# Gyroscope robot kit: six-wheel flywheel buggy

**Who and why**
- Children from 8 years, and school science clubs. They see a flywheel store hand energy and then drive a vehicle.
- No battery or motor.

**What it must do**
- Flywheel speed about 4,300 rpm at a hand speed of 0.5 m/s, reached within 5 seconds.
- Withstand a child's full hand force of 50 N.
- Then run at least 5 m on a hard floor and pass a 4 mm rug edge.
- Keep driving after a tumble, whichever two of its three wheel pairs are down.
- The child can stop the flywheel at any time without touching a wheel.
- The flywheel unit comes off the wheels by hand, closed and balanced about its middle, for other builds in the range.

**Limits**
- Ready to run: 130 mm long, 120 mm high, 75 mm wide.
- Mass up to 220 g, with everything needed to start it.
- Every loose item fits our range carton, 330 × 254 × 79 mm.

**Safety and use**
- EN 71-1 and ASTM F963.
- A stalled wheel pushes on a finger with at most 3 N.
- There is a place to hold it that does not turn during starting.
- A hand may press down on the top wheel pair with 50 N.
- Indoor floors, with dust and grit.

**Business**
- 50,000 kits a year, made and assembled on our own toy lines.
- Factory cost up to €6.00 a kit, tooling apart.
- Anything bought in is a catalogue item. Repeat pieces wherever possible, because we pay for every tool.

**Design reasoning**

## What a few pulls must store

A brisk pull is about 20 N (my assumption). Over a 116 mm stroke it gives 20 × 0.116 = 2.3 J, so three strokes, done within 2 seconds, give 6.9 J. Two steel rings, 58 mm outside, 32 mm inside and 2.5 mm thick, weigh 71 g together. With hubs and shaft I estimate an inertia of 4.4e-5 kg m². At 4,300 rpm (450 rad/s) that is ½ × 4.4e-5 × 450² = 4.5 J, which leaves about a third of the input for losses. Set down with its rims at 450 / 2.6 × 0.027 = 4.7 m/s, the buggy's wheels slip until it keeps up. The flywheels act there like 0.41 kg, so this costs 0.19 / (0.19 + 0.41) = 32 %. Over 5 m, the remaining 3.1 J allows a mean drag of 0.6 N.

The other load cases are a 50 N pull, a 50 N press on the top wheels, a tumble and a trapped finger.

## Main choices

| Question | Chosen | Alternative | Why it loses |
|---|---|---|---|
| Hand input | Toothed rod, pulled right out | Crank | At 2 turns a second it needs 36:1; the rod's pinion needs 4.45:1 |
| Flywheel | A ring on each side of the gears | One 5 mm ring | In the middle it blocks the rod. Beside the gears its centre is 12.6 mm off, which moves the balance by 71 × 12.6 / 190 = 4.7 mm |
| One-way drive | Gear that swings out of mesh | Sprung pawl | Adds a spring and a pawl, and rubs while coasting |
| Rotor bearings | Oiled bronze bushes | Ball bearings | Cost more and save little |
| Driven wheels | All six | One pair | One landing in three leaves it standing on idle wheels |

Cost settles the bearings. With a rotor of about 84 g, friction of 0.1 and a 1 mm journal radius, the bushes drag with 0.08 N mm. A 5 m run is about 100 rotor turns, the first slip included, so they cost 0.05 J of the 4.5 J.

## Wheels between the floor and the size limit

The flywheel unit is an 80 mm ball, flattened at both sides. On each side three wheels of 52 teeth, module 1, stand round a 20-tooth sun gear at 36.2 mm centres. The teeth are also the tread.

- With 50 teeth, clearance under the ball would be 26 + 17.6 − 40 = 3.6 mm, too little for the rug edge.
- With 60 teeth the buggy would be 131.6 mm long, over the limit.
- With 52 it is 116.7 × 108.3 × 66 mm, with 5.1 mm of clearance.

## A pull that swings its own gear in

The rod runs in the mid-plane, 13 mm from the rotor axis, and turns a 10-tooth pinion of module 1. This is one piece with a 28-tooth gear, which drives a floating gear of 12 and 21 teeth, and that drives 11 teeth on the rotor. The step-up is 28 × 21 / (12 × 11) = 4.45. At 0.5 m/s the input gear turns at 955 rpm and the rotor at 4,254 rpm.

A 50 N pull puts 50 × 5 = 250 N mm on the input gear and 56 N mm on the rotor. With a form factor of 0.38, the pinion's roots see 50 / (3.8 × 1 × 0.38) = 35 MPa. The 28-tooth gear's roots see most, 250 / 11.2 / (2.5 × 0.8 × 0.27) = 41 MPa, against a yield of about 65 MPa for acetal. That covers a single pull; fatigue, and the floating gear's softer PA6 teeth, must be worked out before release.

The floating gear's pin lies in curved slots that let it swing 9° about the input gear. Tooth force swings it in on the pull and out on the return, where its tips clear the rotor pinion by 0.7 mm. An oiled sponge drags on its rim, so that a slow pull also swings it in. A foam washer brakes the input gear, so that the coasting rotor can throw the floating gear out once the rod has left. Both drags must be tuned by test.

## Fingers near turning wheels

The wheels already turn while the child pumps. The hand therefore holds the 12.6 mm band round the ball, between wheel rows 44.8 mm apart. A 30 mm plain shank keeps the finger in the rod's ring about 24 mm from the wheels.

Each sun gear grips a pinion on its end of the rotor shaft with two jaws, sprung by torsion bars 1.05 mm thick. With bars of 1.35 mm I estimate that they would slip at 20 N mm, and a stalled wheel would push on a finger at its hub, 8.1 mm from its axis, with 20 × 2.6 / 8.1 = 6.4 N. The bars' stiffness goes with the fourth power of their thickness, so the thinner ones slip at 20 × (1.05 / 1.35)⁴ = 7.3 N mm. That is 7.3 × 2.6 / 8.1 = 2.3 N at the hub and 0.7 N at the rim. Driving needs less: 0.47 N on each wheel × 0.5 friction × 27 mm × 2 wheels / 2.6 = 5 N mm a side.

The rod is also the brake. Its tip goes through a hole in the ball's shoulder and rubs on a flywheel's rim, 9 mm clear of the wheel row.

## Wheel sets that come off by hand

Each wheel set locks on a neck of the ball by a quarter turn. If a child holds the wheels during a full pull, the lock sees 50 × 13 = 650 N mm. One way it meets hard stops. The other way a catch at 17.5 mm radius takes 37 N in shear over at least 6.4 mm², or 5.8 MPa. Lugs of two widths let the set go on one way only.

## Pieces and processes

At 50,000 a year moulds pay. Both sides of the buggy use the same pieces, which saves tools.

| Pieces | Material | Process | What it asks of the shape |
|---|---|---|---|
| Frame, gear lid, shells, eyelets, carriers, wheels | ABS | Injection moulding | Even walls and draft; lugs and pin lips are formed through windows, without slides |
| Input gear, rotor pinion, end pinions, sun gears, flywheel hubs, rack | Acetal | Injection moulding | Rows of teeth open along the pull |
| Floating gear | PA6 | Injection moulding | As above; nylon because both its mates are acetal |
| Rotor shaft | Bolt steel 23MnB4 | Wire cut, pointed and knurled, hardened, ends ground | No head or collar |
| Flywheel rings | Steel DC01, zinc plated | Stamping | Bore, holes and rim cut in one stroke, so they run true |
| Seals, oil sponge, drag sponge | Foam | Die cutting | Flat, self-adhesive |

Bought parts are fifteen 2.6 × 8 tapping screws of one kind, two 2 × 5 × 3 bushes and two 2 × 12 pins. There are no cables or hoses. Foam rings behind the eyelets wipe grit off the rod.

## Assembly and service

1. Place the oil sponge, pins and floating gear in the frame, then the shaft with its pinion, then the input gear.
2. Fit the lid with its drag sponge, with three screws from one side.
3. On the lid's side, press on a flywheel, lay in the eyelet and seal, and screw on the shell with its bush. Turn over and repeat.
4. Tap on the end pinions against a feeler. This sets 0.3 mm of end play, whatever the moulded sizes.
5. Turn on the inner carriers, add sun gears and wheels, and screw on the outer carriers.

After three screws a side's sun gear slides off, and its wheels come off once their split pins are squeezed. Opening the ball means pulling off an end pinion, so the inner gears are not a user repair.

## Check against the brief

- **About 4,300 rpm at 0.5 m/s:** met as geared, 4,254 rpm.
- **Up to speed in 5 seconds; 5 m run:** to be tested. Two strokes should give about 3,500 rpm.
- **50 N hand force:** to be tested; the most loaded teeth work at 41 MPa.
- **4 mm rug edge:** clearance met, 5.1 mm under the ball, or about 4.9 mm with the wheels' play; climbing the edge is to be tested.
- **Any two wheel pairs down:** met for the drive, as all six wheels are driven; the tumble itself is to be tested.
- **Stopping without touching a wheel:** met only once the rod is out of the ball, 9 mm clear. While it is in, nothing brakes the flywheel, so "at any time" stays open: you must say whether pulling it out first will do, or a second brake is needed. The braking itself is to be tested.
- **Unit off by hand:** to be tested; a child must reach the latch tab behind the wheels. **Balance:** to be tested; the flywheels are symmetrical, but the gear lid sits to one side and the rotor is not balanced after assembly. **Closed:** six screws keep the shells on, but the two eyelets and four brake holes, about 5 mm wide, stay open, and so do the lock's small windows once the wheel sets are off.
- **Size:** met, 116.7 × 108.3 × 66 mm.
- **220 g:** to be weighed; estimate 190 g.
- **Carton:** met; the longest item is the 206 mm rod, and the buggy lies on its side, 66 mm high.
- **3 N on a finger:** to be tested; estimate 0.7 N at the rim and 2.3 N on the hub, at 8.1 mm. The clutch must slip at 9 N mm at most, which gives 2.9 N on the hub, but above the 5 N mm for driving. Bars 0.05 mm thinner or thicker than drawn give 6.0 or 8.8 N mm; the push on a finger, whether moulded clutches stay between these limits, and whether enough is left for a rug edge, are to be tested.
- **Place to hold:** met, but it is only the band. The kit's instructions, not written yet, must say so and show the hand on it, clear of the front eyelet, where the rod's tip comes out by about 71 mm.
- **50 N press:** to be tested. The split wheel pins and the carrier plates are not worked out, and must be before release.
- **EN 71-1, ASTM F963:** to be tested. In a fall on its side, the end pinions' light press fit may have too little margin, as no sum shows it yet: its grip must be set against the shock of the 84 g rotor, and the fit tightened if it falls short.
- **Dust and grit:** to be tested. The brake holes and the lock's windows have no seal, and need flaps or covers if grit gets in.
- **€6.00:** not costed. Plain bushes, stamped rings, one screw size and repeated pieces serve it.
- **Catalogue items:** met, provided that the shafts, flywheel rings and foam pieces are not bought in.
- **50,000 a year, on your own toy lines:** moulding and stamping suit the number; whether the lines can also harden and grind the shafts, plate the rings and cut the foam is to be checked.

design.py (build123d, millimetres) builds the pieces and their assembly, and ends with product, the parts list, where each made piece names the folder of its shop programs. Its other words: bodies: what moves as one, the first standing still; joins: how the copies of a body hold; joints: a tree, each at 0 in the pose drawn; stops: copies that meet at the end of a range; couples: gears, screws, belts and cables; rolls: how it runs on the floor; order: each copy with the way it comes from, and how far; show: about six seconds of the product at work; along: threaded on before the wire is fixed; beside: lies by the product; carries: the load of its use; yearly: how many are made in a year; spec: the ratings, loads, sizes and flows of such a product; turn: leaves its place by turning; tolerances: datums, sizes and fits that matter, by piece. Part 1 of 2:

FILE: design.py
"""Gyroscope kit robot, built as the six-wheel buggy.

A rack goes in at the rear eyelet and is pumped. Each pull turns the input gear, which swings the floating gear into the rotor
pinion and spins two flywheels up. A pinion on each end of the rotor shaft turns a sun gear, through a slip clutch, and that
drives three wheels.
Pieces have the rotor's direction as their Z; unless a piece says otherwise, Z counts from the module's mid-plane.
"""
import math

from build123d import *


DRAFT, FINE_DRAFT, SHUT_OFF = 1.0, 0.6, 4.0  # degrees: walls; teeth and fits; steel on steel
WALL, RIB, FILLET, LEAD_IN = 1.5, 1.2, 0.5, 0.4
PRESSURE_ANGLE = 20
ACETAL_PRESS = 0.03  # interference on the middle of the rotor shaft, whose knurl carries the torque
PLAY = 0.2  # twice what a moulded size scatters

# Final drive
DRIVE_MODULE, WHEEL_TEETH, SUN_TEETH, DRIVE_THINNING = 1, 52, 20, 0.08
ORBIT = DRIVE_MODULE * (WHEEL_TEETH + SUN_TEETH) / 2 + 0.2
WHEEL_R = DRIVE_MODULE * (WHEEL_TEETH + 2) / 2
WHEEL_ANGLES, POST_ANGLES = (90, 210, 330), (30, 150, 270)
AXIS_HEIGHT = WHEEL_R + ORBIT * math.sin(math.radians(30))
TRACK_Z, TOOTH_WIDTH = 22.4, 5  # inner face of the wheels, and their width

# Wheel; its Z counts from its inner face
RIM_R, DISH_R, DISH_EDGE_Z, DISH_SPHERE_R, DISH_WALL = 23.1, 21, 3.8, 48, 1.4
PANEL_R, PANEL_ARC, PANEL_RISE = 11.9, 50, 0.7
RIB_FROM, RIB_TO, RIB_TOP, RIB_WIDTH, RIB_PITCH = 19.3, 23, 4.85, 0.9, 17.5
HUB_R, HUB_FOOT, HUB_TOP, HUB_CHAMFER = 8.1, 2.1, 10.5, 0.6
RECESS_R, RECESS_FLOOR, WHEEL_BORE_R = 6.2, 7.9, 4.3
TOOTH_ROUND = ((24.9, TOOTH_WIDTH), (26.2, 4.5), (WHEEL_R, 3.4))  # the arc that rounds the teeth off on the outer side
HUB_GROOVE_R, HUB_GROOVE_W = 5.6, 1.2

# Module skin
SHELL_R, BAND_Z, BAND_BORE_R = 40, 6.3, 38
CREASE_Z, SHOULDER, FACE_EDGE, FACE_CROWN = 9.8, (36.4, 12.8), (33.5, 15.2), (26, 15.95)
CREASE_STEP, FACE_STEP, LAND_R, LAND_Z, SHELL_WALL = 0.3, 0.2, 18, 16.2, 1.6
TAB_TIP, TAB_ROOT, TAB_BORE_R, SEAM = 20.6, 21.7, 37.9, 0.12  # half widths of the red tab, and the gap beside it
LIP_R, LIP_T, LIP_Z = 37.93, 1, 5
SHELL_SCREW_R, SHELL_SCREW_ANGLES, SHELL_BOSS_D, SHELL_SINK_D = 34, (85, 205, 325), 7.5, 5.4  # behind the wheels
# The brake: the rack's tip goes in at a stop hole in the shoulder, between the two rows of wheels and straight toward the
# rotor's axis, and bears on a flywheel's rim
STOP_HOLE_W, STOP_HOLE_R, STOP_HOLE_ANGLES = 5, 33.2, (60, 240)

# Quarter-turn lock between shell and inner carrier
NECK_R, NECK_TOP, LUG_R, LUG_T = 6.5, 20.2, 8.6, 1.8
LUGS = ((90, 7), (270, 5))  # angle and width: unlike, so that the carrier goes on one way only
LOCK_TURN, STOP_GAP = 90, 0.1
TONGUE_L, TONGUE_W, LIFT_TAB_TOP = 18.5, 4, 21  # the latch's spring points the way that the carrier unlocks, so a twist only presses it shut
CATCH_R, CATCH_ANGLE, CATCH_L, CATCH_H = 17.5, 257, 1.6, 0.8

# Eyelet, about the rack's axis
RACK_Y, GUIDE_D = 13, 4.9
DROP = (4.1, 0, 1.4, -5.8)  # radius and place of the teardrop's head, and of its tail
FLANGE_DROP, FLANGE_R, FLANGE_T = (4.5, 0.6, 2, -6.4), 37.75, 1.35
EYELET_PROUD, EYELET_PLAY, MARK_FROM, MARK_TO, MARK_W, MARK_DEPTH = 0.15, 0.1, -2.2, -4.9, 1, 0.4
TUBE_D, TUBE_END = 7.6, 29.5
SEAL_D, SEAL_BORE, SEAL_T = 10.2, 4, 3  # squeezed by 30 % between tube and trough

# Inner carrier
PLATE_T, PLATE_CORNER_R = 1.8, 7.2
PLATE_TOP = LAND_Z + PLATE_T
SLEEVE_R, SLEEVE_BORE_R, SLEEVE_TOP = 7.9, 6.35, 24.45
PIN_R, PIN_BORE_R, PIN_TOP, PIN_SLOT = 4.15, 2.65, 33, 1.8
PIN_LIP_R, PIN_LIP_Z, PIN_LIP_ARC = 4.6, 30.55, 32
POST_R, POST_D, POST_TOP = 24.9, 5.4, 24
SPOKE_W, BORDER_W, CENTRE_R, CARRIER_RIB_TOP = 5, 3.5, 12.4, 20.9
HOOP_BORE_R, HOOP_R, HOOP_TOP = 10.2, 12.1, 21.2  # the rib that carries the wheels' load round the keyhole

# Outer carrier
RING_BORE_R, RING_FACE_R, RING_R = 7.1, 8.6, 10.1
RING_LEDGE, RING_CONE, RING_TOP = 30.1, 31.7, 33
RING_FOOT = 28.5  # clear of the teeth of a wheel that rocks on its pin
ARM_W, ARM_HIGH, ARM_LOW, ARM_KNEES, CHANNEL_DEPTH = 5, 32.6, 27.6, (10.5, 18.3), 2
ARM_HEEL_R = 11.7
BOSS_D, BOSS_FOOT, BOSS_TOP, COUNTERBORE_D, SCREW_SEAT = 8.5, 21.3, 29.1, 5.9, 25.5

# Pan-head tapping screw 2.6 x 8 for plastics
SCREW_D, SCREW_L, SCREW_HEAD_D, SCREW_HEAD_H = 2.6, 8, 4.9, 2.16
PILOT_D, SCREW_HOLE_D = 2.05, 2.9

# Sun gear and end pinion
SUN_CUP_R, SUN_FOOT, SUN_TOP, SUN_GAP = 8.3, 20.3, 29.8, 0.45  # the sun floats on its pinion, clear of the ring
COLLAR_R, COLLAR_BORE_R, COLLAR_TOP, COLLAR_SLOT, SLOT_END = 4.9, 3.75, 28.9, 1.7, 7.4
FINE_MODULE, FINE_THINNING, END_TEETH = 0.5, 0.02, 10
END_HUB_D, END_HUB_TOP = 2 * COLLAR_BORE_R - PLAY, 22.6

# Slip clutch: each half of the collar is a jaw on two round torsion bars, with a pawl in the pinion's teeth. It lets go at about
# 7 N mm; the wheels' grip on the floor asks 5, and 9 would put 2.9 N on a finger at a wheel's hub
JAW_FOOT, SUN_FLOOR = 21, 22.2
BAR_D, BAR_Y, BAR_Z, BAR_FILLET = 1.05, 1.5, 21.7, 0.25
PAWL_W, PAWL_CREST = 0.7, ((3.8, 23.3), (2.92, 25.3), (2.8, 27.2))  # the crest's width, and its radius at three heights; the flanks lie at 45 degrees

# Rotor
BUSH_BORE, BUSH_D, BUSH_L = 2, 5, 3  # sintered bush ISO 2795
BUSH_TOP, BUSH_BOSS_R, JOURNAL_HOLE_D = NECK_TOP + 0.3, 3.85, 2.6  # it stands proud, and its end takes the thrust
BUSH_SEAT_D, CRUSH_D, CRUSH_RIB_D, CRUSH_RIBS = BUSH_D + 0.15, BUSH_D - 0.08, 1, 6  # ribs take the press, so the oiled ABS round them is hardly strained
END_PLAY = 0.3  # set in assembly, so no moulded size counts: each end pinion is tapped on until it nips a feeler of half this on its bush
BUSH_FOOT, END_FOOT = BUSH_TOP - BUSH_L, BUSH_TOP + END_PLAY / 2
SHAFT_D, JOURNAL_D, SHAFT_END, POINT_R = 2.5, BUSH_BORE - 0.03, 27.5, 0.6
FLAT_Y, FLAT_FROM = 0.75, 21.5  # the flat on each end of the shaft
END_BORE, END_CRUSH_D, END_RIB_D = JOURNAL_D - 0.02, JOURNAL_D - 0.2, 0.5  # the end pinion's bore, and the ribs in it, whose grip keeps the end play
FLY_HUB_D, FLY_HUB_FOOT, FLY_HUB_TOP, FLY_WEB_Z, FLY_WEB_R = 5.8, 8.4, 15.6, 8.6, 25.7
FLY_Z, FLY_T, FLY_D, FLY_BORE, SPIGOT_PRESS = FLY_WEB_Z + WALL, 2.5, 58, 32, 0.1
STUD_R, STUD_D, STUD_HOLE_D, STUD_HEAD_D, STUD_HEAD_H, STUDS = 22.5, 2.7, 3, 4.4, 0.8, 3
ROTOR_FACE, PINION_GRIP, SPACER_D, SPACER_BORE = 2.4, 6, 4.5, 2.75
SPACER_END = FLY_HUB_FOOT - 0.6  # room for the gate's stub

# Spin-up gears
SPIN_MODULE, INPUT_TEETH, PINION_TEETH, FLOAT_TEETH, ROTOR_TEETH = 0.8, 28, 12, 21, 11  # in the order of the drive
SHIFT, SPIN_THINNING = 0.3, 0.08  # the pinions' profile is shifted out, that of their mates in
RACK_MODULE, RACK_PINION_TEETH, RACK_SHIFT = 1, 10, 0.4  # coarser, as these teeth take the hand's whole pull
MESH_PLAY, THROW = 0.15, 9  # added to the centre distances; degrees that the floating gear swings out
RACK_PINION_R, STEP_UP = RACK_MODULE * RACK_PINION_TEETH / 2, INPUT_TEETH * FLOAT_TEETH / (PINION_TEETH * ROTOR_TEETH)
GEAR_FOOT, GEAR_TOP, GEAR_HUB_D, GEAR_RIM = -1.7, 4.8, 4.6, 3.2
INPUT_X, INPUT_STEP, FLOAT_STEP = 13.4, 2.3, 1.7
GEAR_PIN_D, GEAR_PIN_L, GEAR_PIN_Z, PIN_BOSS_D = 2, 12, -5.4, 5  # ISO 2338 2 x 12
PIN_SEAT_D = GEAR_PIN_D + PLAY

# Rack
RACK_D, RACK_T, RACK_PITCH_LINE, RACK_TEETH = GUIDE_D - PLAY, 3.8, -1, 41
RACK_PITCH = math.pi * RACK_MODULE
RACK_NOSE, NOSE_R, NOSE_CONE, NOSE_RAMP = 6, 1.7, 3, 0.4
RACK_L, GRIP_D, GRIP_BORE, GRIP_GUARD = 150, 26, 19, 9
SHANK_L, SHANK_W = 30, 5.5  # between guard and ring: it keeps the finger 24 mm from the turning wheels
RACK_SPEED, RACK_PULL = 500, 50  # mm/s of a brisk stroke; N of a child's full pull, which the flywheels' inertia resists

# Frame and gear case
WEB_T, CASE_FLOOR, LID_Z, SHAFT_HOLE_D = 1.5, -RACK_T / 2 - PLAY, 5.3, 5.8
CASE_X, CASE_Y, CASE_CORNER_R = (-7, 25.9), (-19.5, 19.3), 11.5
TROUGH_END = CASE_X[1] + WALL
GUIDE_TOP, FRONT_GUIDE_END = 1.5, 6
LID_POSTS, EAR_L = (((INPUT_X, 26), 90), ((8, -28.5), 270), ((-13.7, -2), 180)), 6  # place of each post, and the way that its ear points
LID_POST_FOOT, LID_POST_TOP, LID_BOSS_D, LID_BOSS_FOOT = -4.2, 2.8, 8, 1.2
WEB_HOLES, WEB_HOLE_D = ((-25, -2), (-13, -26), (-14, 26)), 10
SPONGE_SIZE, SPONGE_SQUEEZE, PEN_TOP = (4, 12, 3), 0.8, 0.5
DRAG_D, DRAG_BORE, DRAG_T = 15, 5.5, 3  # squeezed by a third between the lid and the floor of the input gear's groove
INPUT_SINK = PLAY  # the drag sponge holds the input gear down on the frame's boss


def polar(radius, angle):
    return radius * math.cos(math.radians(angle)), radius * math.sin(math.radians(angle))


def lean(height, draft=DRAFT):
    """How far a drafted wall leans over its height."""
    return abs(height) * math.tan(math.radians(draft))


def on_ball(z, radius=SHELL_R):
    return math.sqrt(radius ** 2 - z ** 2), z


INPUT_AT = (INPUT_X, RACK_Y + RACK_PITCH_LINE - RACK_PINION_R - RACK_SHIFT * RACK_MODULE)
SWING_R = SPIN_MODULE * (INPUT_TEETH + PINION_TEETH) / 2 + MESH_PLAY
FLOAT_TO_ROTOR = SPIN_MODULE * (FLOAT_TEETH + ROTOR_TEETH) / 2 + MESH_PLAY
INPUT_TO_ROTOR = math.hypot(*INPUT_AT)
SWING_ANGLE = 180 + math.degrees(math.atan2(INPUT_AT[1], INPUT_AT[0]) + math.acos(
    (INPUT_TO_ROTOR ** 2 + SWING_R ** 2 - FLOAT_TO_ROTOR ** 2) / (2 * INPUT_TO_ROTOR * SWING_R)))
FLOAT_AT = tuple(a + b for a, b in zip(INPUT_AT, polar(SWING_R, SWING_ANGLE)))
SEAT_SHIFT = math.degrees((PIN_SEAT_D - GEAR_PIN_D) / 2 / SWING_R)  # so that the floating gear's pin bears on its slot's ends
FLOAT_TIP_R = SPIN_MODULE * (FLOAT_TEETH / 2 + 1 - SHIFT)
SPONGE_AT = Location(INPUT_AT, SWING_ANGLE + THROW / 2) * Location((SWING_R + FLOAT_TIP_R - SPONGE_SQUEEZE + SPONGE_SIZE[0] / 2, 0))
LUG_Z = PLATE_TOP + PLAY
STOP_HOLE_Z = FLY_Z + FLY_T / 2 - RACK_T / 2 - PLAY
CATCH_PLANE = Plane.XZ.rotated((0, 0, CATCH_ANGLE + 90)).offset(CATCH_R)  # through the latch's end, X the way it points


def section(*points, plane=Plane.XZ):
    """A closed outline. Two numbers are a corner, and a third rounds it; four are an arc through the first pair to the second."""
    with BuildSketch(plane) as outline:
        with BuildLine():
            here = points[0]
            for point in (*points[1:], points[0]):
                there = point[2:] if len(point) == 4 else point[:2]
                if len(point) == 4:
                    ThreePointArc(here, point[:2], there)
                elif math.dist(here, there) > 1e-6:
                    Line(here, there)
                here = there
        make_face()
        for x, y, radius in (point for point in points if len(point) == 3):
            fillet(outline.vertices().sort_by_distance((x, y, 0))[0], radius)
    return outline.sketch


def upright(angle):
    """The plane through the Z axis at that angle."""
    return Plane.XZ.rotated((0, 0, angle))


def collar(inner, outer, root, tip, radius=0.1):
    """Section of a drafted ring or groove that is widest at its root and rounded at its tip."""
    slope = lean(tip - root)
    return section((inner, root), (outer, root), (outer - slope, tip, radius), (inner + slope, tip, radius))


def peg(diameter, root, tip, draft=DRAFT):
    """A drafted post, or the pin that cores a hole: widest at its root."""
    return Solid.make_cone(diameter / 2, diameter / 2 - lean(tip - root, draft), abs(tip - root),
                           Plane((0, 0, root), x_dir=(1, 0, 0), z_dir=(0, 0, tip - root)))


def crush_rib(diameter, root, tip):
    """A round rib with a lead-in at its tip, to stand mostly sunk in a bore's wall."""
    knee = tip - math.copysign(LEAD_IN, tip - root)
    return Solid.revolve(section((0, root), (diameter / 2, root), (diameter / 2, knee), (diameter / 4, tip), (0, tip)).face(), 360, Axis.Z)


def blade(root_width, root, tip_width, tip, plane, middle=0):
    """Section of a tapered strip, seen from its end."""
    return section((middle - root_width / 2, root), (middle + root_width / 2, root),
                   (middle + tip_width / 2, tip), (middle - tip_width / 2, tip), plane=plane)


def gear_outline(module, teeth, thinning, z, phase=0, grow=0, shift=0):
    """Involute teeth at height z, one of them at the phase angle. grow moves the outline outward all round."""
    alpha, pitch_r = math.radians(PRESSURE_ANGLE), module * teeth / 2
    base_r, tip_r, root_r = pitch_r * math.cos(alpha), pitch_r + (1 + shift) * module + grow, pitch_r - (1.25 - shift) * module + grow
    foot_r = root_r + 0.35 * module  # the round root ends here
    low_r = base_r if base_r > foot_r + 0.1 else foot_r
    mid_r = pitch_r + shift * module

    def half(radius):
        roll = math.acos(min(base_r / radius, 1))
        thickness = module * (math.pi / 2 + 2 * shift * math.tan(alpha)) - thinning + 2 * grow / math.cos(alpha)
        return math.degrees(thickness / (2 * pitch_r) + math.tan(alpha) - alpha - math.tan(roll) + roll)

    pitch, points = 360 / teeth, [polar(foot_r, phase - half(low_r))]
    for k in range(teeth):
        mid = phase + k * pitch
        points += [polar(low_r, mid - half(low_r)),
                   (*polar(mid_r, mid - half(mid_r)), *polar(tip_r, mid - half(tip_r))),
                   (*polar(tip_r, mid), *polar(tip_r, mid + half(tip_r))),
                   (*polar(mid_r, mid + half(mid_r)), *polar(low_r, mid + half(low_r))),
                   polar(foot_r, mid + half(low_r)),
                   (*polar(root_r, mid + pitch / 2), *polar(foot_r, mid + pitch - half(low_r)))]
    return section(*points, plane=Plane.XY.offset(z))


def teardrop(drop, x, y=0, grow=0):
    """The eyelet's outline across the rack's axis, tail down."""
    head_r, head_y, tail_r, tail_y = drop
    side = math.degrees(math.acos((head_r - tail_r) / (head_y - tail_y)))

    def at(radius, centre, angle):
        along, across = polar(radius + grow, angle)
        return y + centre - along, across

    return section(at(head_r, head_y, side), (*at(head_r, head_y, 180), *at(head_r, head_y, -side)), at(tail_r, tail_y, -side),
                   (*at(tail_r, tail_y, 0), *at(tail_r, tail_y, side)), plane=Plane.YZ.offset(x))


def dish(radius, rise=0):
    """A point on the wheel's spherical face, or on one that lies higher by rise."""
    return radius, DISH_EDGE_Z + rise + math.sqrt(DISH_SPHERE_R ** 2 - radius ** 2) - math.sqrt(DISH_SPHERE_R ** 2 - DISH_R ** 2)


def make_wheel():
    """A dished gear whose teeth are also its tread."""
    groove_top, groove_out, midway = RECESS_FLOOR - DISH_WALL, HUB_GROOVE_R + HUB_GROOVE_W, (HUB_R + DISH_R) / 2
    with BuildPart() as wheel:
        revolve(section((RIM_R, 0), (RIM_R + 0.5, 0), (RIM_R + 0.5, TOOTH_WIDTH), (RIM_R, TOOTH_WIDTH), dish(DISH_R), (*dish(midway), *dish(HUB_R)),
                        (HUB_R - 0.05, HUB_TOP - HUB_CHAMFER), (HUB_R - HUB_CHAMFER, HUB_TOP), (RECESS_R + 0.05, HUB_TOP),
                        (RECESS_R, RECESS_FLOOR, FILLET), (WHEEL_BORE_R, RECESS_FLOOR), (WHEEL_BORE_R + 0.06, HUB_FOOT + 0.4),
                        (WHEEL_BORE_R + 0.35, HUB_FOOT), (HUB_GROOVE_R - 0.05, HUB_FOOT), (HUB_GROOVE_R, groove_top, FILLET),
                        (groove_out, groove_top, FILLET), (groove_out + 0.05, HUB_FOOT), (HUB_R - 0.08, HUB_FOOT),
                        dish(HUB_R, -DISH_WALL), (*dish(midway, -DISH_WALL), *dish(DISH_R, -DISH_WALL))), Axis.Z)
        # three raised panels, hollow behind so that the wall stays even
        panel_end, hollow_r, hollow_arc = RIM_R - 0.4, PANEL_R + DISH_WALL, PANEL_ARC - 8
        for angle in POST_ANGLES:
            revolve(section(dish(PANEL_R, -0.3), dish(PANEL_R, PANEL_RISE), (*dish(DISH_R, PANEL_RISE), *dish(panel_end, PANEL_RISE)),
                            dish(panel_end, -0.3), (*dish(DISH_R, -0.3), *dish(PANEL_R, -0.3)),
                            plane=upright(angle - PANEL_ARC / 2)), Axis.Z, PANEL_ARC)
            revolve(section((hollow_r, 0), dish(hollow_r, PANEL_RISE - DISH_WALL),
                            (*dish(RIB_FROM, PANEL_RISE - DISH_WALL), *dish(DISH_R - 0.1, PANEL_RISE - DISH_WALL)), (DISH_R - 0.1, 0),
                            plane=upright(angle - hollow_arc / 2)), Axis.Z, hollow_arc, mode=Mode.SUBTRACT)
        # three short ribs between each two panels
        rib_foot = DISH_EDGE_Z - 0.3
        for angle in WHEEL_ANGLES:
            with BuildSketch(Plane.XY.offset(rib_foot)):
                with PolarLocations((RIB_FROM + RIB_TO) / 2, 3, angle - RIB_PITCH, 3 * RIB_PITCH):
                    Rectangle(RIB_TO - RIB_FROM, RIB_WIDTH)
            extrude(amount=RIB_TOP - rib_foot)
        with BuildPart():
            loft([gear_outline(DRIVE_MODULE, WHEEL_TEETH, DRIVE_THINNING / 2, z, grow=-lean(z)) for z in (0, TOOTH_WIDTH)], ruled=True)
            Cylinder(RIM_R + 0.3, 3 * TOOTH_WIDTH, mode=Mode.SUBTRACT)
            start, middle, end = TOOTH_ROUND
            revolve(section(start, (*middle, *end), (WHEEL_R + 1, end[1]), (WHEEL_R + 1, TOOTH_WIDTH + 1), (start[0], TOOTH_WIDTH + 1)), Axis.Z, mode=Mode.SUBTRACT)
    return wheel.part


def lip_windows():
    """The steel that comes up through a sleeve's shoulder to form the undersides of the pin's two lips."""
    foot, spread = SLEEVE_TOP - WALL - 0.1, lean(PIN_LIP_Z - SLEEVE_TOP + WALL, SHUT_OFF - 1)
    with BuildPart() as windows:
        for side in (1, -1):
            for z, inner, outer, width in ((foot, PIN_R - 0.5, PIN_LIP_R + 0.3 + spread, 2.7 + 2 * spread), (PIN_LIP_Z, PIN_R - 0.4, PIN_LIP_R + 0.3, 2.7)):
                with BuildSketch(Plane.XY.offset(z)):
                    with Locations((0, side * (inner + outer) / 2)):
                        Rectangle(width, outer - inner)
            loft(ruled=True)
    return windows.part


def wheel_pin():
    """A hollow sleeve with a split pin on it. The slot lies along X."""
    shoulder = SLEEVE_TOP - WALL
    with BuildPart() as pin:
        revolve(section((SLEEVE_BORE_R, LAND_Z), (SLEEVE_R, LAND_Z), (SLEEVE_R - lean(SLEEVE_TOP - LAND_Z), SLEEVE_TOP), (PIN_R, SLEEVE_TOP),
                        (PIN_R - lean(PIN_TOP - SLEEVE_TOP, FINE_DRAFT), PIN_TOP - 0.2), (PIN_R - 0.3, PIN_TOP), (PIN_BORE_R, PIN_TOP),
                        (PIN_BORE_R - lean(PIN_TOP - shoulder, FINE_DRAFT), shoulder), (SLEEVE_BORE_R - lean(shoulder - LAND_Z), shoulder, FILLET)), Axis.Z)
        for angle in (90, 270):
            revolve(section((PIN_R - 0.6, PIN_LIP_Z), (PIN_LIP_R, PIN_LIP_Z), (PIN_LIP_R, PIN_LIP_Z + 0.8), (PIN_R - 0.15, PIN_TOP - 0.4),
                            (PIN_R - 0.6, PIN_TOP - 0.4), plane=upright(angle - PIN_LIP_ARC / 2)), Axis.Z, PIN_LIP_ARC)
        add(lip_windows(), mode=Mode.SUBTRACT)
        extrude(blade(PIN_SLOT + 0.05, PIN_TOP, PIN_SLOT - 0.2, shoulder, Plane.YZ), SLEEVE_BORE_R - 0.9, both=True, mode=Mode.SUBTRACT)
    return pin.part


def triangle(corner_r, z):
    """The inner carrier's outline: a corner of that radius at each wheel."""
    points = []
    for angle in WHEEL_ANGLES:
        start, tip, end = (tuple(a + b for a, b in zip(polar(ORBIT, angle), polar(corner_r, angle + turn))) for turn in (-60, 0, 60))
        points += [start, (*tip, *end)]
    return section(*points, plane=Plane.XY.offset(z))


def make_inner_carrier():
    """A triangular frame with three wheel pins and three screw posts, which locks on a shell's neck."""
    rib_height, twin = CARRIER_RIB_TOP - PLATE_TOP, (SPOKE_W - RIB) / 2 - 0.3
    with BuildPart() as carrier:
        extrude(triangle(PLATE_CORNER_R, LAND_Z), PLATE_T, taper=DRAFT)
        # six windows between the spokes
        with BuildSketch(Plane.XY.offset(LAND_Z)) as windows:
            add(triangle(PLATE_CORNER_R - BORDER_W, 0))
            Circle(CENTRE_R, mode=Mode.SUBTRACT)
            with PolarLocations(0, 3, WHEEL_ANGLES[0]):
                Rectangle(4 * ORBIT, SPOKE_W, mode=Mode.SUBTRACT)
            with PolarLocations(ORBIT, 3, WHEEL_ANGLES[0]):
                Circle(SLEEVE_R + WALL, mode=Mode.SUBTRACT)
            fillet(windows.vertices(), 0.8)
        extrude(amount=PLATE_T, taper=-DRAFT, mode=Mode.SUBTRACT)
        # ribs round the middle and along the spokes
        with BuildPart():
            for angles, length, aside in ((WHEEL_ANGLES, ORBIT, twin), (WHEEL_ANGLES, ORBIT, -twin), (POST_ANGLES, POST_R, 0)):
                for angle in angles:
                    extrude(blade(RIB, PLATE_TOP, RIB - 2 * lean(rib_height), CARRIER_RIB_TOP, upright(angle + 90), aside), length)
            Cylinder(CENTRE_R - RIB, 2 * SLEEVE_TOP, mode=Mode.SUBTRACT)
            revolve(collar(HOOP_BORE_R, HOOP_R, PLATE_TOP, HOOP_TOP), Axis.Z)
        with PolarLocations(ORBIT, 3, WHEEL_ANGLES[0]):
            Cylinder(SLEEVE_BORE_R + 0.4, 2 * SLEEVE_TOP, mode=Mode.SUBTRACT)
            add(wheel_pin())
        with PolarLocations(POST_R, 3, POST_ANGLES[0]):
            add(peg(POST_D + 0.1, LAND_Z, POST_TOP, FINE_DRAFT))
            add(peg(PILOT_D + 0.08, POST_TOP, LAND_Z, FINE_DRAFT), mode=Mode.SUBTRACT)
        # keyhole for the neck's lugs, and a stop behind each lug
        with BuildSketch(Plane.XY.offset(LAND_Z)):
            Circle(NECK_R + 0.1)
            for angle, width in LUGS:
                with PolarLocations(0, 1, angle - LOCK_TURN):
                    Rectangle(LUG_R + 0.3, width + 0.6, align=(Align.MIN, Align.CENTER))
        extrude(amount=PLATE_T, mode=Mode.SUBTRACT)
        with BuildSketch(Plane.XY.offset(PLATE_TOP)):
            for angle, width in LUGS:
                with PolarLocations(0, 1, angle):
                    with Locations((NECK_R + 0.1, width / 2 + STOP_GAP)):
                        Rectangle(CENTRE_R - RIB - NECK_R, WALL, align=Align.MIN)
            Circle(CENTRE_R - RIB, mode=Mode.INTERSECT)
        extrude(amount=LUG_T)
        # the latch: a spring tongue whose square catch drops into the shell; a fingernail lifts it by its tab
        extrude(section((0, LAND_Z - CATCH_H), (0, LIFT_TAB_TOP), (lean(LIFT_TAB_TOP - PLATE_TOP) - RIB, LIFT_TAB_TOP), (-RIB, PLATE_TOP), (-TONGUE_L, PLATE_TOP),
                        (-TONGUE_L, LAND_Z), (-CATCH_L - CATCH_H, LAND_Z), (-CATCH_L, LAND_Z - CATCH_H), plane=CATCH_PLANE), TONGUE_W / 2, both=True)
    return carrier.part


def arm_top(drop):
    """The upper edge of the outer carrier's arms, from the ring to the boss, lowered by drop."""
    return (RING_FACE_R + 0.5, ARM_HIGH - drop), (ARM_KNEES[0], ARM_HIGH - drop), (ARM_KNEES[1], ARM_LOW - drop), (POST_R, ARM_LOW - drop)


def make_outer_carrier():
    """A ring that keeps the sun gear on its pinion, on three channel arms with screw bosses."""
    depth, channel_w, web_drop = ARM_HIGH - BOSS_FOOT, ARM_W - 2 * RIB, CHANNEL_DEPTH + WALL + 0.2
    seat_r = SUN_CUP_R + SUN_GAP
    with BuildPart() as carrier:
        with BuildPart():
            revolve(section(*arm_top(0), (POST_R, BOSS_FOOT), (ARM_KNEES[1], BOSS_FOOT), (ARM_HEEL_R, RING_FOOT), (RING_FACE_R + 0.5, RING_FOOT)), Axis.Z)
            with BuildPart(mode=Mode.INTERSECT):
                for angle in POST_ANGLES:
                    extrude(blade(ARM_W + lean(depth, FINE_DRAFT), BOSS_FOOT, ARM_W - lean(depth, FINE_DRAFT), ARM_HIGH, upright(angle + 90)), POST_R)
            # a channel along the top of each arm, and one below it
            for floor, mouth, drop in ((ARM_LOW - CHANNEL_DEPTH, RING_TOP, CHANNEL_DEPTH), (ARM_HIGH - web_drop, BOSS_FOOT - 1, web_drop)):
                with BuildPart(mode=Mode.SUBTRACT):
                    revolve(section(*arm_top(drop), (POST_R, mouth), (RING_FACE_R + 0.5, mouth)), Axis.Z)
                    with BuildPart(mode=Mode.INTERSECT):
                        for angle in POST_ANGLES:
                            extrude(blade(channel_w, mouth, channel_w - 2 * lean(mouth - floor, FINE_DRAFT), floor, upright(angle + 90)), POST_R)
        revolve(section((RING_BORE_R + 0.04, RING_TOP), (RING_FACE_R, RING_TOP), (RING_R - lean(RING_CONE - RING_FOOT), RING_CONE), (RING_R, RING_FOOT),
                        (seat_r + 0.2, RING_FOOT), (seat_r, RING_FOOT + 0.3), (seat_r, RING_LEDGE), (RING_BORE_R, RING_LEDGE)), Axis.Z)
        with PolarLocations(POST_R, 3, POST_ANGLES[0]):
            add(peg(BOSS_D + 0.1, BOSS_FOOT, BOSS_TOP, FINE_DRAFT))
            add(peg(COUNTERBORE_D, BOSS_TOP, SCREW_SEAT), mode=Mode.SUBTRACT)
            add(peg(POST_D + 0.2, BOSS_FOOT, POST_TOP), mode=Mode.SUBTRACT)
            add(peg(POST_D + 0.8, BOSS_FOOT, BOSS_FOOT + 0.4, 45), mode=Mode.SUBTRACT)
            Cylinder(SCREW_HOLE_D / 2, 2 * BOSS_TOP, mode=Mode.SUBTRACT)
    return carrier.part


def make_sun_gear():
    """A cup with the teeth outside. The split collar in it is the slip clutch: a jammed wheel rocks its two jaws out of the pinion's teeth."""
    slope, crown, (_, pawl_top) = lean(SUN_TOP - BAR_Z, FINE_DRAFT), (COLLAR_R - COLLAR_BORE_R) / 2, PAWL_CREST[-1]
    cup_bore_r, jaw_r, pawl_root = RING_BORE_R - slope, COLLAR_R + slope, COLLAR_BORE_R + 0.4
    with BuildPart() as sun:
        extrude(gear_outline(DRIVE_MODULE, SUN_TEETH, DRIVE_THINNING, SUN_FLOOR, 180 / SUN_TEETH), TRACK_Z + TOOTH_WIDTH - SUN_FLOOR)
        revolve(section((0, SUN_FOOT), (SUN_CUP_R, SUN_FOOT), (SUN_CUP_R, SUN_TOP - 0.3), (SUN_CUP_R - 0.3, SUN_TOP), (0, SUN_TOP)), Axis.Z)
        # the gap between cup and collar goes right through; only the four torsion bars beside the slot cross it
        with BuildPart(mode=Mode.SUBTRACT) as gap:
            revolve(section((RING_BORE_R, SUN_TOP), (cup_bore_r, BAR_Z), (cup_bore_r, SUN_FOOT), (jaw_r, SUN_FOOT), (jaw_r, BAR_Z),
                            (COLLAR_R, COLLAR_TOP - crown), (COLLAR_R, SUN_TOP)), Axis.Z)
            with Locations((0, BAR_Y, BAR_Z), (0, -BAR_Y, BAR_Z)):
                Cylinder(BAR_D / 2, 2 * SUN_CUP_R, rotation=(0, 90, 0), mode=Mode.SUBTRACT)
            fillet(gap.edges().filter_by(GeomType.BSPLINE), BAR_FILLET)
        revolve(section((RING_BORE_R, SUN_TOP), (COLLAR_R, COLLAR_TOP - crown), (COLLAR_R - crown, COLLAR_TOP, COLLAR_BORE_R, COLLAR_TOP - crown),
                        (COLLAR_BORE_R - slope, pawl_top), (COLLAR_BORE_R, END_HUB_TOP), (COLLAR_BORE_R, JAW_FOOT + 0.3), (COLLAR_BORE_R + 0.3, JAW_FOOT),
                        (jaw_r + BAR_D, JAW_FOOT), (jaw_r + BAR_D, SUN_FOOT), (0, SUN_FOOT), (0, SUN_TOP)), Axis.Z, mode=Mode.SUBTRACT)
        extrude(blade(COLLAR_SLOT, SUN_TOP, COLLAR_SLOT - 2 * lean(SUN_TOP - SUN_FOOT, FINE_DRAFT), SUN_FOOT, Plane.YZ), SLOT_END, both=True, mode=Mode.SUBTRACT)
        # a pawl in each jaw
        for side in (1, -1):
            loft([blade(PAWL_W + 2 * (pawl_root - r), side * pawl_root, PAWL_W, side * r, Plane.XY.offset(z)) for r, z in PAWL_CREST], ruled=True)
    return sun.part


def bore(diameter, foot, top):
    """Section of a bore with a lead-in at its foot."""
    return section((0, foot), (diameter / 2 + 0.3, foot), (diameter / 2, foot + LEAD_IN), (diameter / 2, top), (0, top))


def make_end_pinion():
    """Tapped onto the shaft's flat. Its hub centres the sun gear, and its foot is the rotor's thrust face."""
    with BuildPart() as pinion:
        extrude(gear_outline(FINE_MODULE, END_TEETH, FINE_THINNING, END_HUB_TOP, shift=SHIFT), SHAFT_END - END_HUB_TOP)
        # the hub, and the bore with its flat
        add(peg(END_HUB_D, END_HUB_TOP, END_FOOT, FINE_DRAFT))
        with BuildPart(mode=Mode.SUBTRACT):
            revolve(bore(END_BORE, END_FOOT, SHAFT_END), Axis.Z)
            extrude(section((END_BORE / 2, SUN_FLOOR), (FLAT_Y, END_HUB_TOP), (FLAT_Y, SHAFT_END), (END_BORE / 2, SHAFT_END), plane=Plane.YZ),
                    END_BORE, both=True, mode=Mode.SUBTRACT)
        # two crush ribs press the shaft against the flat, so the light fit still grips when the bore is moulded large
        with PolarLocations((END_CRUSH_D + END_RIB_D) / 2, 2, 210, 240):
            add(crush_rib(END_RIB_D, SHAFT_END, SUN_FLOOR))
    return pinion.part


def tab_outline(gap=0):
    """The red tab, seen along the rack."""
    return blade(2 * (TAB_ROOT + gap), BAND_Z, 2 * (TAB_TIP + gap), 0, Plane.YZ)


def lug_windows():
    """The steel that comes up through a shell's face to form the undersides of the neck's lugs."""
    foot = LAND_Z - SHELL_WALL - 0.1
    spread = lean(LUG_Z - foot, SHUT_OFF)
    with BuildPart() as windows:
        revolve(section((NECK_R - 0.25, foot), (LUG_R + 0.2 + spread, foot), (LUG_R + 0.2, LUG_Z), (NECK_R - 0.15, LUG_Z)), Axis.Z)
        with BuildPart(mode=Mode.INTERSECT):
            for angle, width in LUGS:
                extrude(blade(width + 0.3 + 2 * spread, foot, width + 0.3, LUG_Z, upright(angle + 90)), 2 * LUG_R)
    return windows.part


def under_skin():
    """Section of the shell's room, out to the middle of its wall."""
    half = SHELL_WALL / 2
    return section((0, BAND_Z), (SHELL_R - SHELL_WALL, BAND_Z), (SHELL_R - SHELL_WALL - half, CREASE_Z), (SHOULDER[0] - 0.5, SHOULDER[1] - 0.5),
                   (FACE_EDGE[0] - 0.4, FACE_EDGE[1] - half - 0.2), (FACE_CROWN[0], FACE_CROWN[1] - half), (LAND_R, LAND_Z - half), (0, LAND_Z - half))


def stop_holes():
    """The steel that comes down through a shell's shoulder and leaves a way in along the radius."""
    with BuildPart() as holes:
        with BuildSketch(Plane.XY.offset(STOP_HOLE_Z)):
            for angle in STOP_HOLE_ANGLES:
                with PolarLocations(STOP_HOLE_R, 1, angle):
                    RectangleRounded(SHELL_R + 2 - STOP_HOLE_R, STOP_HOLE_W, 1, align=(Align.MIN, Align.CENTER))
        extrude(amount=LAND_Z - STOP_HOLE_Z, taper=-SHUT_OFF)
    return holes.part


def make_shell():
    """A red dome. Its tab closes one eyelet's seat; its neck holds a rotor bearing and an inner carrier."""
    inside_z, lip_in = LAND_Z - SHELL_WALL, LIP_R - LIP_T
    seat_r, boss_foot, neck_roof = BUSH_SEAT_D / 2, BUSH_FOOT - RIB, NECK_TOP - WALL
    screws = [polar(SHELL_SCREW_R, angle) for angle in SHELL_SCREW_ANGLES]
    with BuildPart() as shell:
        revolve(section(on_ball(BAND_Z), (*on_ball(BAND_Z + 1), *on_ball(CREASE_Z)), (on_ball(CREASE_Z)[0] - CREASE_STEP, CREASE_Z),
                        (*SHOULDER, FACE_EDGE[0], FACE_EDGE[1] - FACE_STEP), FACE_EDGE, (*FACE_CROWN, LAND_R, LAND_Z),
                        # the neck, with the seat for the bush
                        (NECK_R, LAND_Z), (NECK_R - 0.05, NECK_TOP - 0.3), (NECK_R - 0.35, NECK_TOP), (seat_r + 0.3, NECK_TOP),
                        (seat_r, NECK_TOP - 0.3), (seat_r, BUSH_FOOT), (JOURNAL_HOLE_D / 2, BUSH_FOOT), (JOURNAL_HOLE_D / 2, boss_foot + LEAD_IN),
                        (JOURNAL_HOLE_D / 2 + LEAD_IN, boss_foot), (BUSH_BOSS_R, boss_foot),
                        (BUSH_BOSS_R + 0.05, neck_roof, 0.4), (NECK_R - WALL - 0.07, neck_roof, 0.4), (NECK_R - WALL, inside_z, FILLET),
                        (LAND_R, inside_z), (FACE_CROWN[0], FACE_CROWN[1] - SHELL_WALL, FACE_EDGE[0] - 0.6, FACE_EDGE[1] - WALL),
                        (SHOULDER[0] - 1.2, SHOULDER[1] - 1.1, lip_in - 0.08, CREASE_Z - 0.6), (lip_in, LIP_Z), (LIP_R - 0.2, LIP_Z),
                        (LIP_R, LIP_Z + 0.3), (LIP_R, BAND_Z)), Axis.Z)
        # crush ribs grip the bush
        with PolarLocations((CRUSH_D + CRUSH_RIB_D) / 2, CRUSH_RIBS):
            add(crush_rib(CRUSH_RIB_D, BUSH_FOOT, NECK_TOP - 0.2))
        with BuildPart():
            revolve(section((TAB_BORE_R, 0), (SHELL_R, 0), (*on_ball(BAND_Z / 2), *on_ball(BAND_Z)), (lip_in + 0.3, BAND_Z),
                            (lip_in + 0.3, LIP_Z), (TAB_BORE_R - lean(LIP_Z), LIP_Z)), Axis.Z)
            extrude(tab_outline(), -SHELL_R, mode=Mode.INTERSECT)
            extrude(teardrop(DROP, -TUBE_END, RACK_Y, EYELET_PLAY), SHELL_R, dir=(-1, 0, 0), mode=Mode.SUBTRACT)
        # three sunk screw bosses, which seat on those of the frame
        with BuildPart():
            with Locations(*screws):
                add(peg(SHELL_BOSS_D + 0.1, LAND_Z, BAND_Z, FINE_DRAFT))
            revolve(under_skin(), Axis.Z, mode=Mode.INTERSECT)
        with Locations(*screws):
            add(peg(SHELL_SINK_D + 2 * lean(LAND_Z - BAND_Z - WALL, FINE_DRAFT), LAND_Z, BAND_Z + WALL, FINE_DRAFT), mode=Mode.SUBTRACT)
            Cylinder(SCREW_HOLE_D / 2, 2 * LAND_Z, mode=Mode.SUBTRACT)
        # lugs of the quarter-turn lock, and the hole for its latch
        with BuildPart():
            revolve(section((NECK_R - 0.5, LUG_Z), (LUG_R, LUG_Z), (LUG_R, LUG_Z + LUG_T - 0.4), (LUG_R - 0.4, LUG_Z + LUG_T), (NECK_R - 0.5, LUG_Z + LUG_T)), Axis.Z)
            with BuildPart(mode=Mode.INTERSECT):
                for angle, width in LUGS:
                    extrude(blade(width, LAND_Z, width, NECK_TOP, upright(angle + 90)), 2 * LUG_R)
        add(lug_windows(), mode=Mode.SUBTRACT)
        back, front = -CATCH_L - CATCH_H - STOP_GAP, STOP_GAP
        extrude(section((back, LAND_Z + 1), (front, LAND_Z + 1), (front, inside_z - 1), (back, inside_z - 1), plane=CATCH_PLANE),
                TONGUE_W / 2 + PLAY, both=True, mode=Mode.SUBTRACT)
        add(stop_holes(), mode=Mode.SUBTRACT)
    return shell.part


def make_eyelet():
    """The rack's guide, about the rack's axis X. The sunk mark shows the side for the teeth."""
    rotor_axis = (0, -RACK_Y)
    with BuildPart() as eyelet:
        extrude(teardrop(DROP, -TUBE_END), SHELL_R, dir=(-1, 0, 0))
        with Locations(rotor_axis):
            Sphere(SHELL_R + EYELET_PROUD, mode=Mode.INTERSECT)
            Cylinder(FLANGE_R - 0.5, SHELL_R, mode=Mode.SUBTRACT)
        with BuildPart(mode=Mode.SUBTRACT):
            with Locations((-SHELL_R, (MARK_FROM + MARK_TO) / 2)):
                Box(SHELL_R, MARK_FROM - MARK_TO, MARK_W)
            with Locations(rotor_axis):
                Sphere(SHELL_R + EYELET_PROUD - MARK_DEPTH, mode=Mode.SUBTRACT)
        # the flange behind the band, and the guide tube
        with BuildPart():
            extrude(teardrop(FLANGE_DROP, -TUBE_END), SHELL_R, dir=(-1, 0, 0))
            with Locations(rotor_axis):
                Cylinder(FLANGE_R, SHELL_R, mode=Mode.INTERSECT)
                Cylinder(FLANGE_R - FLANGE_T, SHELL_R, mode=Mode.SUBTRACT)
        with Locations(Plane.YZ):
            add(peg(TUBE_D, -FLANGE_R + 2, -TUBE_END))
            add(peg(GUIDE_D + 0.15, -TUBE_END, -SHELL_R, FINE_DRAFT), mode=Mode.SUBTRACT)
    return eyelet.part


def case_outline(wall, z, reach=TROUGH_END):
    """The gear case with the rack's trough and the sponge's bay, seen along the rotor: its room, or with a wall its outside."""
    with BuildSketch(Plane.XY.offset(z)) as outline:
        with Locations((sum(CASE_X) / 2, sum(CASE_Y) / 2)):
            Rectangle(CASE_X[1] - CASE_X[0] + 2 * wall, CASE_Y[1] - CASE_Y[0] + 2 * wall)
        fillet(outline.vertices().group_by(Axis.Y)[0], CASE_CORNER_R + wall)
        fillet(outline.vertices().group_by(Axis.Y)[-1], 0.6 + wall)
        with Locations((0, RACK_Y)):
            Rectangle(2 * reach, GUIDE_D + 2 * wall)
        with Locations(SPONGE_AT):
            RectangleRounded(SPONGE_SIZE[0] + 2 * wall, SPONGE_SIZE[1] + 2 * wall, 0.3 + wall / 3)
    return outline.sketch


def pin_seats(diameter, z):
    """A round seat for the input gear's pin, and for the floating gear's a slot that curves round it."""
    with BuildSketch(Plane.XY.offset(z)) as seats:
        with Locations(INPUT_AT):
            Circle(diameter / 2)
        with BuildLine(mode=Mode.PRIVATE) as path:
            CenterArc(INPUT_AT, SWING_R, SWING_ANGLE + SEAT_SHIFT, THROW - 2 * SEAT_SHIFT)
        SlotArc(path.edge(), diameter)
    return seats.sketch


def make_frame():
    """The white band, with a web that carries the gear case."""
    underside, wall_top, seat_floor = CASE_FLOOR - WALL, LID_Z - PLAY, GEAR_PIN_Z
    mouth = BAND_BORE_R + lean(BAND_Z - WEB_T / 2, FINE_DRAFT)
    with BuildPart() as frame:
        revolve(section(on_ball(-BAND_Z), (SHELL_R, 0, *on_ball(BAND_Z)), (mouth + 0.2, BAND_Z), (mouth, BAND_Z - 0.3), (BAND_BORE_R, WEB_T / 2),
                        (0, WEB_T / 2), (0, -WEB_T / 2), (BAND_BORE_R, -WEB_T / 2), (mouth, 0.3 - BAND_Z), (mouth + 0.2, -BAND_Z)), Axis.Z)
        with BuildPart(mode=Mode.PRIVATE) as seats:
            # the notch for a shell's tab
            extrude(tab_outline(SEAM), -SHELL_R - 1)
            Cylinder(FLANGE_R, SHELL_R, mode=Mode.SUBTRACT)
            # the seat for an eyelet and its seal
            extrude(teardrop(DROP, -FLANGE_R + 4.5, RACK_Y, EYELET_PLAY), 10, dir=(-1, 0, 0))
            Cylinder(FLANGE_R - FLANGE_T, SHELL_R, mode=Mode.SUBTRACT)
            with BuildSketch():
                Circle(FLANGE_R + EYELET_PLAY)
                Circle(FLANGE_R - FLANGE_T - EYELET_PLAY, mode=Mode.SUBTRACT)
                head_r, head_y, tail_r, tail_y = FLANGE_DROP
                with Locations((-SHELL_R, RACK_Y + tail_y - tail_r - EYELET_PLAY)):
                    Rectangle(SHELL_R, head_y + head_r - tail_y + tail_r + 2 * EYELET_PLAY, align=Align.MIN, mode=Mode.INTERSECT)
                with Locations((-TROUGH_END, RACK_Y)):
                    Rectangle(TUBE_END - TROUGH_END + 0.3, SEAL_D + 0.4, align=(Align.MAX, Align.CENTER))
                    Rectangle(SHELL_R, TUBE_D + 2 * EYELET_PLAY, align=(Align.MAX, Align.CENTER))
                Circle(FLANGE_R + EYELET_PLAY, mode=Mode.INTERSECT)
            extrude(amount=WEB_T / 2, both=True)
        with Locations(Rotation(0, 0, 0), Rotation(0, 180, 0)):
            add(seats.part, mode=Mode.SUBTRACT)
            # three screw bosses for each shell
            with Locations(*(polar(SHELL_SCREW_R, angle) for angle in SHELL_SCREW_ANGLES)):
                add(peg(POST_D + 0.1, WEB_T / 2, BAND_Z, FINE_DRAFT))
                add(peg(PILOT_D + 0.08, BAND_Z, -WEB_T / 2, FINE_DRAFT), mode=Mode.SUBTRACT)
        with Locations(*WEB_HOLES):
            Cylinder(WEB_HOLE_D / 2, WEB_T, mode=Mode.SUBTRACT)
        # gear case
        extrude(case_outline(WALL, 0), wall_top, taper=FINE_DRAFT)
        extrude(case_outline(WALL, 0), underside)
        extrude(case_outline(0, CASE_FLOOR, TROUGH_END + 1), wall_top - CASE_FLOOR, taper=-FINE_DRAFT, mode=Mode.SUBTRACT)
        for side, end in ((1, CASE_X[1] + 0.5), (-1, FRONT_GUIDE_END)):
            with BuildSketch(Plane.XY.offset(CASE_FLOOR)):
                with Locations((CASE_X[0] - 0.5, RACK_Y + side * (GUIDE_D + WALL) / 2)):
                    Rectangle(end - CASE_X[0] + 0.5, WALL, align=(Align.MIN, Align.CENTER))
            extrude(amount=GUIDE_TOP - CASE_FLOOR, taper=FINE_DRAFT)
        with BuildSketch(Plane.XY.offset(CASE_FLOOR)):  # a pen for the oil sponge
            with Locations(SPONGE_AT):
                with GridLocations(1, SPONGE_SIZE[1] + RIB, 1, 2):
                    Rectangle(SPONGE_SIZE[0] - SPONGE_SQUEEZE, RIB)
        extrude(amount=PEN_TOP - CASE_FLOOR, taper=FINE_DRAFT)
        extrude(pin_seats(PIN_BOSS_D, underside), seat_floor - RIB - underside, taper=FINE_DRAFT)
        extrude(pin_seats(GEAR_HUB_D, CASE_FLOOR), GEAR_FOOT - PLAY - CASE_FLOOR)
        extrude(pin_seats(PIN_SEAT_D, seat_floor), GEAR_FOOT - seat_floor, mode=Mode.SUBTRACT)
        extrude(pin_seats(PIN_SEAT_D + 0.6, GEAR_FOOT - PLAY), -0.29, taper=45, mode=Mode.SUBTRACT)
        Cylinder(SHAFT_HOLE_D / 2, SHELL_R, mode=Mode.SUBTRACT)
        with Locations(*(at for at, _ in LID_POSTS)):
            add(peg(POST_D, WEB_T / 2, LID_POST_TOP, FINE_DRAFT))
            add(peg(POST_D, -WEB_T / 2, LID_POST_FOOT, FINE_DRAFT))
            add(peg(PILOT_D + 0.08, LID_POST_TOP, LID_POST_FOOT, FINE_DRAFT), mode=Mode.SUBTRACT)
    return frame.part

def make_gear_lid():
    """Closes the gear case and holds the upper ends of the gear pins."""
    top, seat_roof, seat_mouth = LID_Z + WALL, GEAR_PIN_Z + GEAR_PIN_L + PLAY, GEAR_TOP + PLAY
    with BuildPart() as lid:
        with BuildSketch(Plane.XY.offset(LID_Z)):
            add(case_outline(WALL, 0))
            for at, way in LID_POSTS:
                with Locations(Location(at, way)):
                    with Locations((-EAR_L / 2, 0)):
                        SlotCenterToCenter(EAR_L, LID_BOSS_D)
        extrude(amount=WALL)
        extrude(pin_seats(PIN_BOSS_D, top), seat_roof + 1 - top)
        extrude(pin_seats(GEAR_HUB_D, seat_mouth), LID_Z - seat_mouth)
        extrude(pin_seats(PIN_SEAT_D, GEAR_TOP), seat_roof - GEAR_TOP, mode=Mode.SUBTRACT)
        extrude(pin_seats(PIN_SEAT_D + 0.6, seat_mouth), 0.29, taper=45, mode=Mode.SUBTRACT)
        # a rib keeps the rack down in its trough, and two end walls back the sponge seals
        with BuildSketch(Plane.XY.offset(LID_Z)):
            with Locations((-TROUGH_END, RACK_Y)):
                Rectangle(TROUGH_END + 2, RIB, align=(Align.MIN, Align.CENTER))
            with Locations(*((side * (TROUGH_END - RIB / 2), RACK_Y) for side in (1, -1))):
                Rectangle(RIB, GUIDE_D - PLAY)
        extrude(amount=RACK_T / 2 + PLAY - LID_Z, taper=DRAFT)
        # another keeps the oil sponge in its pen
        with BuildSketch(Plane.XY.offset(LID_Z)):
            with Locations(SPONGE_AT):
                Rectangle(RIB, SPONGE_SIZE[1] - 2 * RIB, align=(Align.MIN, Align.CENTER))
        extrude(amount=CASE_FLOOR + SPONGE_SIZE[2] - LID_Z, taper=DRAFT)
        Cylinder(SHAFT_HOLE_D / 2, SHELL_R, mode=Mode.SUBTRACT)
        # three bosses fit over the frame's posts, and sink the screws' heads below the flywheel
        with Locations(*(at for at, _ in LID_POSTS)):
            add(peg(LID_BOSS_D, LID_Z, LID_BOSS_FOOT, FINE_DRAFT))
            add(peg(POST_D + 0.15, LID_BOSS_FOOT, LID_POST_TOP), mode=Mode.SUBTRACT)
            add(peg(POST_D + 0.7, LID_BOSS_FOOT, LID_BOSS_FOOT + 0.3, 45), mode=Mode.SUBTRACT)
            add(peg(SHELL_SINK_D + 0.1, top, LID_POST_TOP + WALL), mode=Mode.SUBTRACT)
            Cylinder(SCREW_HOLE_D / 2, SHELL_R, mode=Mode.SUBTRACT)
    return lid.part


def spin_teeth(teeth, z):
    """The outline of a spin-up pinion, or of a wheel that runs with one."""
    return gear_outline(SPIN_MODULE, teeth, SPIN_THINNING, z, shift=SHIFT if teeth <= PINION_TEETH else -SHIFT)


def make_input_gear():
    """The rack's pinion and the large white gear in one."""
    with BuildPart() as gear:
        # the hardest worked teeth: their backlash comes off the rack
        extrude(gear_outline(RACK_MODULE, RACK_PINION_TEETH, 0, GEAR_FOOT, shift=RACK_SHIFT), INPUT_STEP - GEAR_FOOT)
        extrude(spin_teeth(INPUT_TEETH, INPUT_STEP), GEAR_TOP - INPUT_STEP)
        revolve(collar(GEAR_HUB_D / 2, SPIN_MODULE * INPUT_TEETH / 2 - GEAR_RIM, GEAR_TOP, INPUT_STEP + RIB, FILLET), Axis.Z, mode=Mode.SUBTRACT)
        revolve(bore(PIN_SEAT_D, GEAR_FOOT, GEAR_TOP), Axis.Z, mode=Mode.SUBTRACT)
    return gear.part


def make_floating_gear():
    """The one-way gear: the pull swings it into the rotor pinion; the return stroke or the coasting rotor throws it out."""
    with BuildPart() as gear:
        extrude(spin_teeth(FLOAT_TEETH, GEAR_FOOT), FLOAT_STEP - GEAR_FOOT)
        extrude(spin_teeth(PINION_TEETH, FLOAT_STEP), GEAR_TOP - FLOAT_STEP)
        revolve(collar(GEAR_HUB_D / 2, SPIN_MODULE * FLOAT_TEETH / 2 - GEAR_RIM, GEAR_FOOT, FLOAT_STEP - WALL, FILLET), Axis.Z, mode=Mode.SUBTRACT)
        revolve(bore(PIN_SEAT_D, GEAR_FOOT, GEAR_TOP), Axis.Z, mode=Mode.SUBTRACT)
    return gear.part


def make_rotor_pinion():
    """The red pinion in the middle of the rotor shaft. Its two sleeves stop a flywheel that a fall has driven inward."""
    with BuildPart() as pinion:
        extrude(spin_teeth(ROTOR_TEETH, -ROTOR_FACE / 2), ROTOR_FACE)
        for side in (1, -1):
            add(peg(SPACER_D + 2 * lean(SPACER_END - ROTOR_FACE / 2), side * ROTOR_FACE / 2, side * SPACER_END))
        half = ((0, SPACER_END), (SPACER_BORE / 2, SPACER_END), (SPACER_BORE / 2 - lean(SPACER_END - PINION_GRIP / 2, FINE_DRAFT), PINION_GRIP / 2 + 0.2),
                ((SHAFT_D - ACETAL_PRESS) / 2, PINION_GRIP / 2))
        revolve(section(*half, *((r, -z) for r, z in half[::-1])), Axis.Z, mode=Mode.SUBTRACT)
    return pinion.part


def shaft_half():
    """The rotor shaft's outline, from one end to the step where its knurled middle begins."""
    return (0, SHAFT_END), (POINT_R, SHAFT_END), (JOURNAL_D / 2, SHAFT_END - LEAD_IN), (JOURNAL_D / 2, FLY_HUB_TOP + FILLET), (SHAFT_D / 2, FLY_HUB_TOP)


def make_rotor_shaft():
    """A length of wire: the middle is knurled, and each end is ground to a journal with a flat for its pinion."""
    half = shaft_half()  # the fine straight knurl stands 0.04 above and below the wire; it is drawn plain
    with BuildPart() as shaft:
        revolve(section(*half, *((r, -z) for r, z in half[::-1])), Axis.Z)
        with Locations(Rotation(0, 0, 0), Rotation(0, 180, 0)):
            with Locations((0, FLAT_Y, FLAT_FROM)):
                Box(SHAFT_D, SHAFT_D, SHAFT_END - FLAT_FROM, align=(Align.CENTER, Align.MIN, Align.MIN), mode=Mode.SUBTRACT)
    return shaft.part


def make_flywheel_hub(staked=True):
    """A ribbed disc whose tight spigot makes a flywheel ring run true; three studs are heat-staked over the ring."""
    spigot_r, ring_top, spigot_top = (FLY_BORE + SPIGOT_PRESS) / 2, FLY_Z + FLY_T, FLY_Z + 2
    head = peg(STUD_HEAD_D, ring_top, ring_top + STUD_HEAD_H, 30)
    with BuildPart() as hub:
        revolve(section((0, FLY_HUB_FOOT), (FLY_HUB_D / 2, FLY_HUB_FOOT), (FLY_HUB_D / 2, FLY_WEB_Z), (FLY_WEB_R, FLY_WEB_Z), (FLY_WEB_R, FLY_Z),
                        (spigot_r, FLY_Z), (spigot_r, spigot_top - 0.3), (spigot_r - 0.3, spigot_top), (spigot_r - RIB, spigot_top),
                        (spigot_r - RIB, FLY_Z, FILLET), (FLY_HUB_D / 2, FLY_Z, 2 * FILLET), (FLY_HUB_D / 2 - lean(FLY_HUB_TOP - FLY_Z), FLY_HUB_TOP), (0, FLY_HUB_TOP)), Axis.Z)
        with BuildSketch(Plane.XY.offset(FLY_Z)):
            with PolarLocations(0, STUDS):
                Rectangle(2 * spigot_r - RIB, 1)
        extrude(amount=WALL)
        revolve(bore(SHAFT_D - ACETAL_PRESS, FLY_HUB_FOOT, FLY_HUB_TOP), Axis.Z, mode=Mode.SUBTRACT)
        with BuildSketch(Plane.XY.offset(FLY_Z)):
            with PolarLocations(STUD_R, STUDS):
                Circle(STUD_D / 2)
        extrude(amount=FLY_T)
        with PolarLocations(STUD_R, STUDS):
            add(head if staked else peg(STUD_D, ring_top, ring_top + head.volume / (math.pi * STUD_D ** 2 / 4)))
    return hub.part


def make_flywheel_ring():
    """A steel washer, which is the flywheel's weight; Z counts from its face."""
    with BuildPart() as ring:
        with BuildSketch():
            Circle(FLY_D / 2)
            Circle(FLY_BORE / 2, mode=Mode.SUBTRACT)
            with PolarLocations(STUD_R, STUDS):
                Circle(STUD_HOLE_D / 2, mode=Mode.SUBTRACT)
        extrude(amount=FLY_T)
    return ring.part


def make_sponge_seal():
    """Wipes grit off the rack."""
    with BuildPart() as seal:
        with BuildSketch():
            Circle(SEAL_D / 2)
            Circle(SEAL_BORE / 2, mode=Mode.SUBTRACT)
        extrude(amount=SEAL_T)
    return seal.part


def make_oil_sponge():
    """Brushes the floating gear's far side: it oils the teeth, and its drag makes the slowest pull swing that gear in."""
    with BuildPart() as sponge:
        with BuildSketch():
            RectangleRounded(*SPONGE_SIZE[:2], 0.5)
        extrude(amount=SPONGE_SIZE[2])
    return sponge.part


def make_drag_sponge():
    """Brakes the input gear lightly, so that the coasting rotor throws the floating gear out once the rack has left."""
    with BuildPart() as sponge:
        with BuildSketch():
            Circle(DRAG_D / 2)
            Circle(DRAG_BORE / 2, mode=Mode.SUBTRACT)
        extrude(amount=DRAG_T)
    return sponge.part
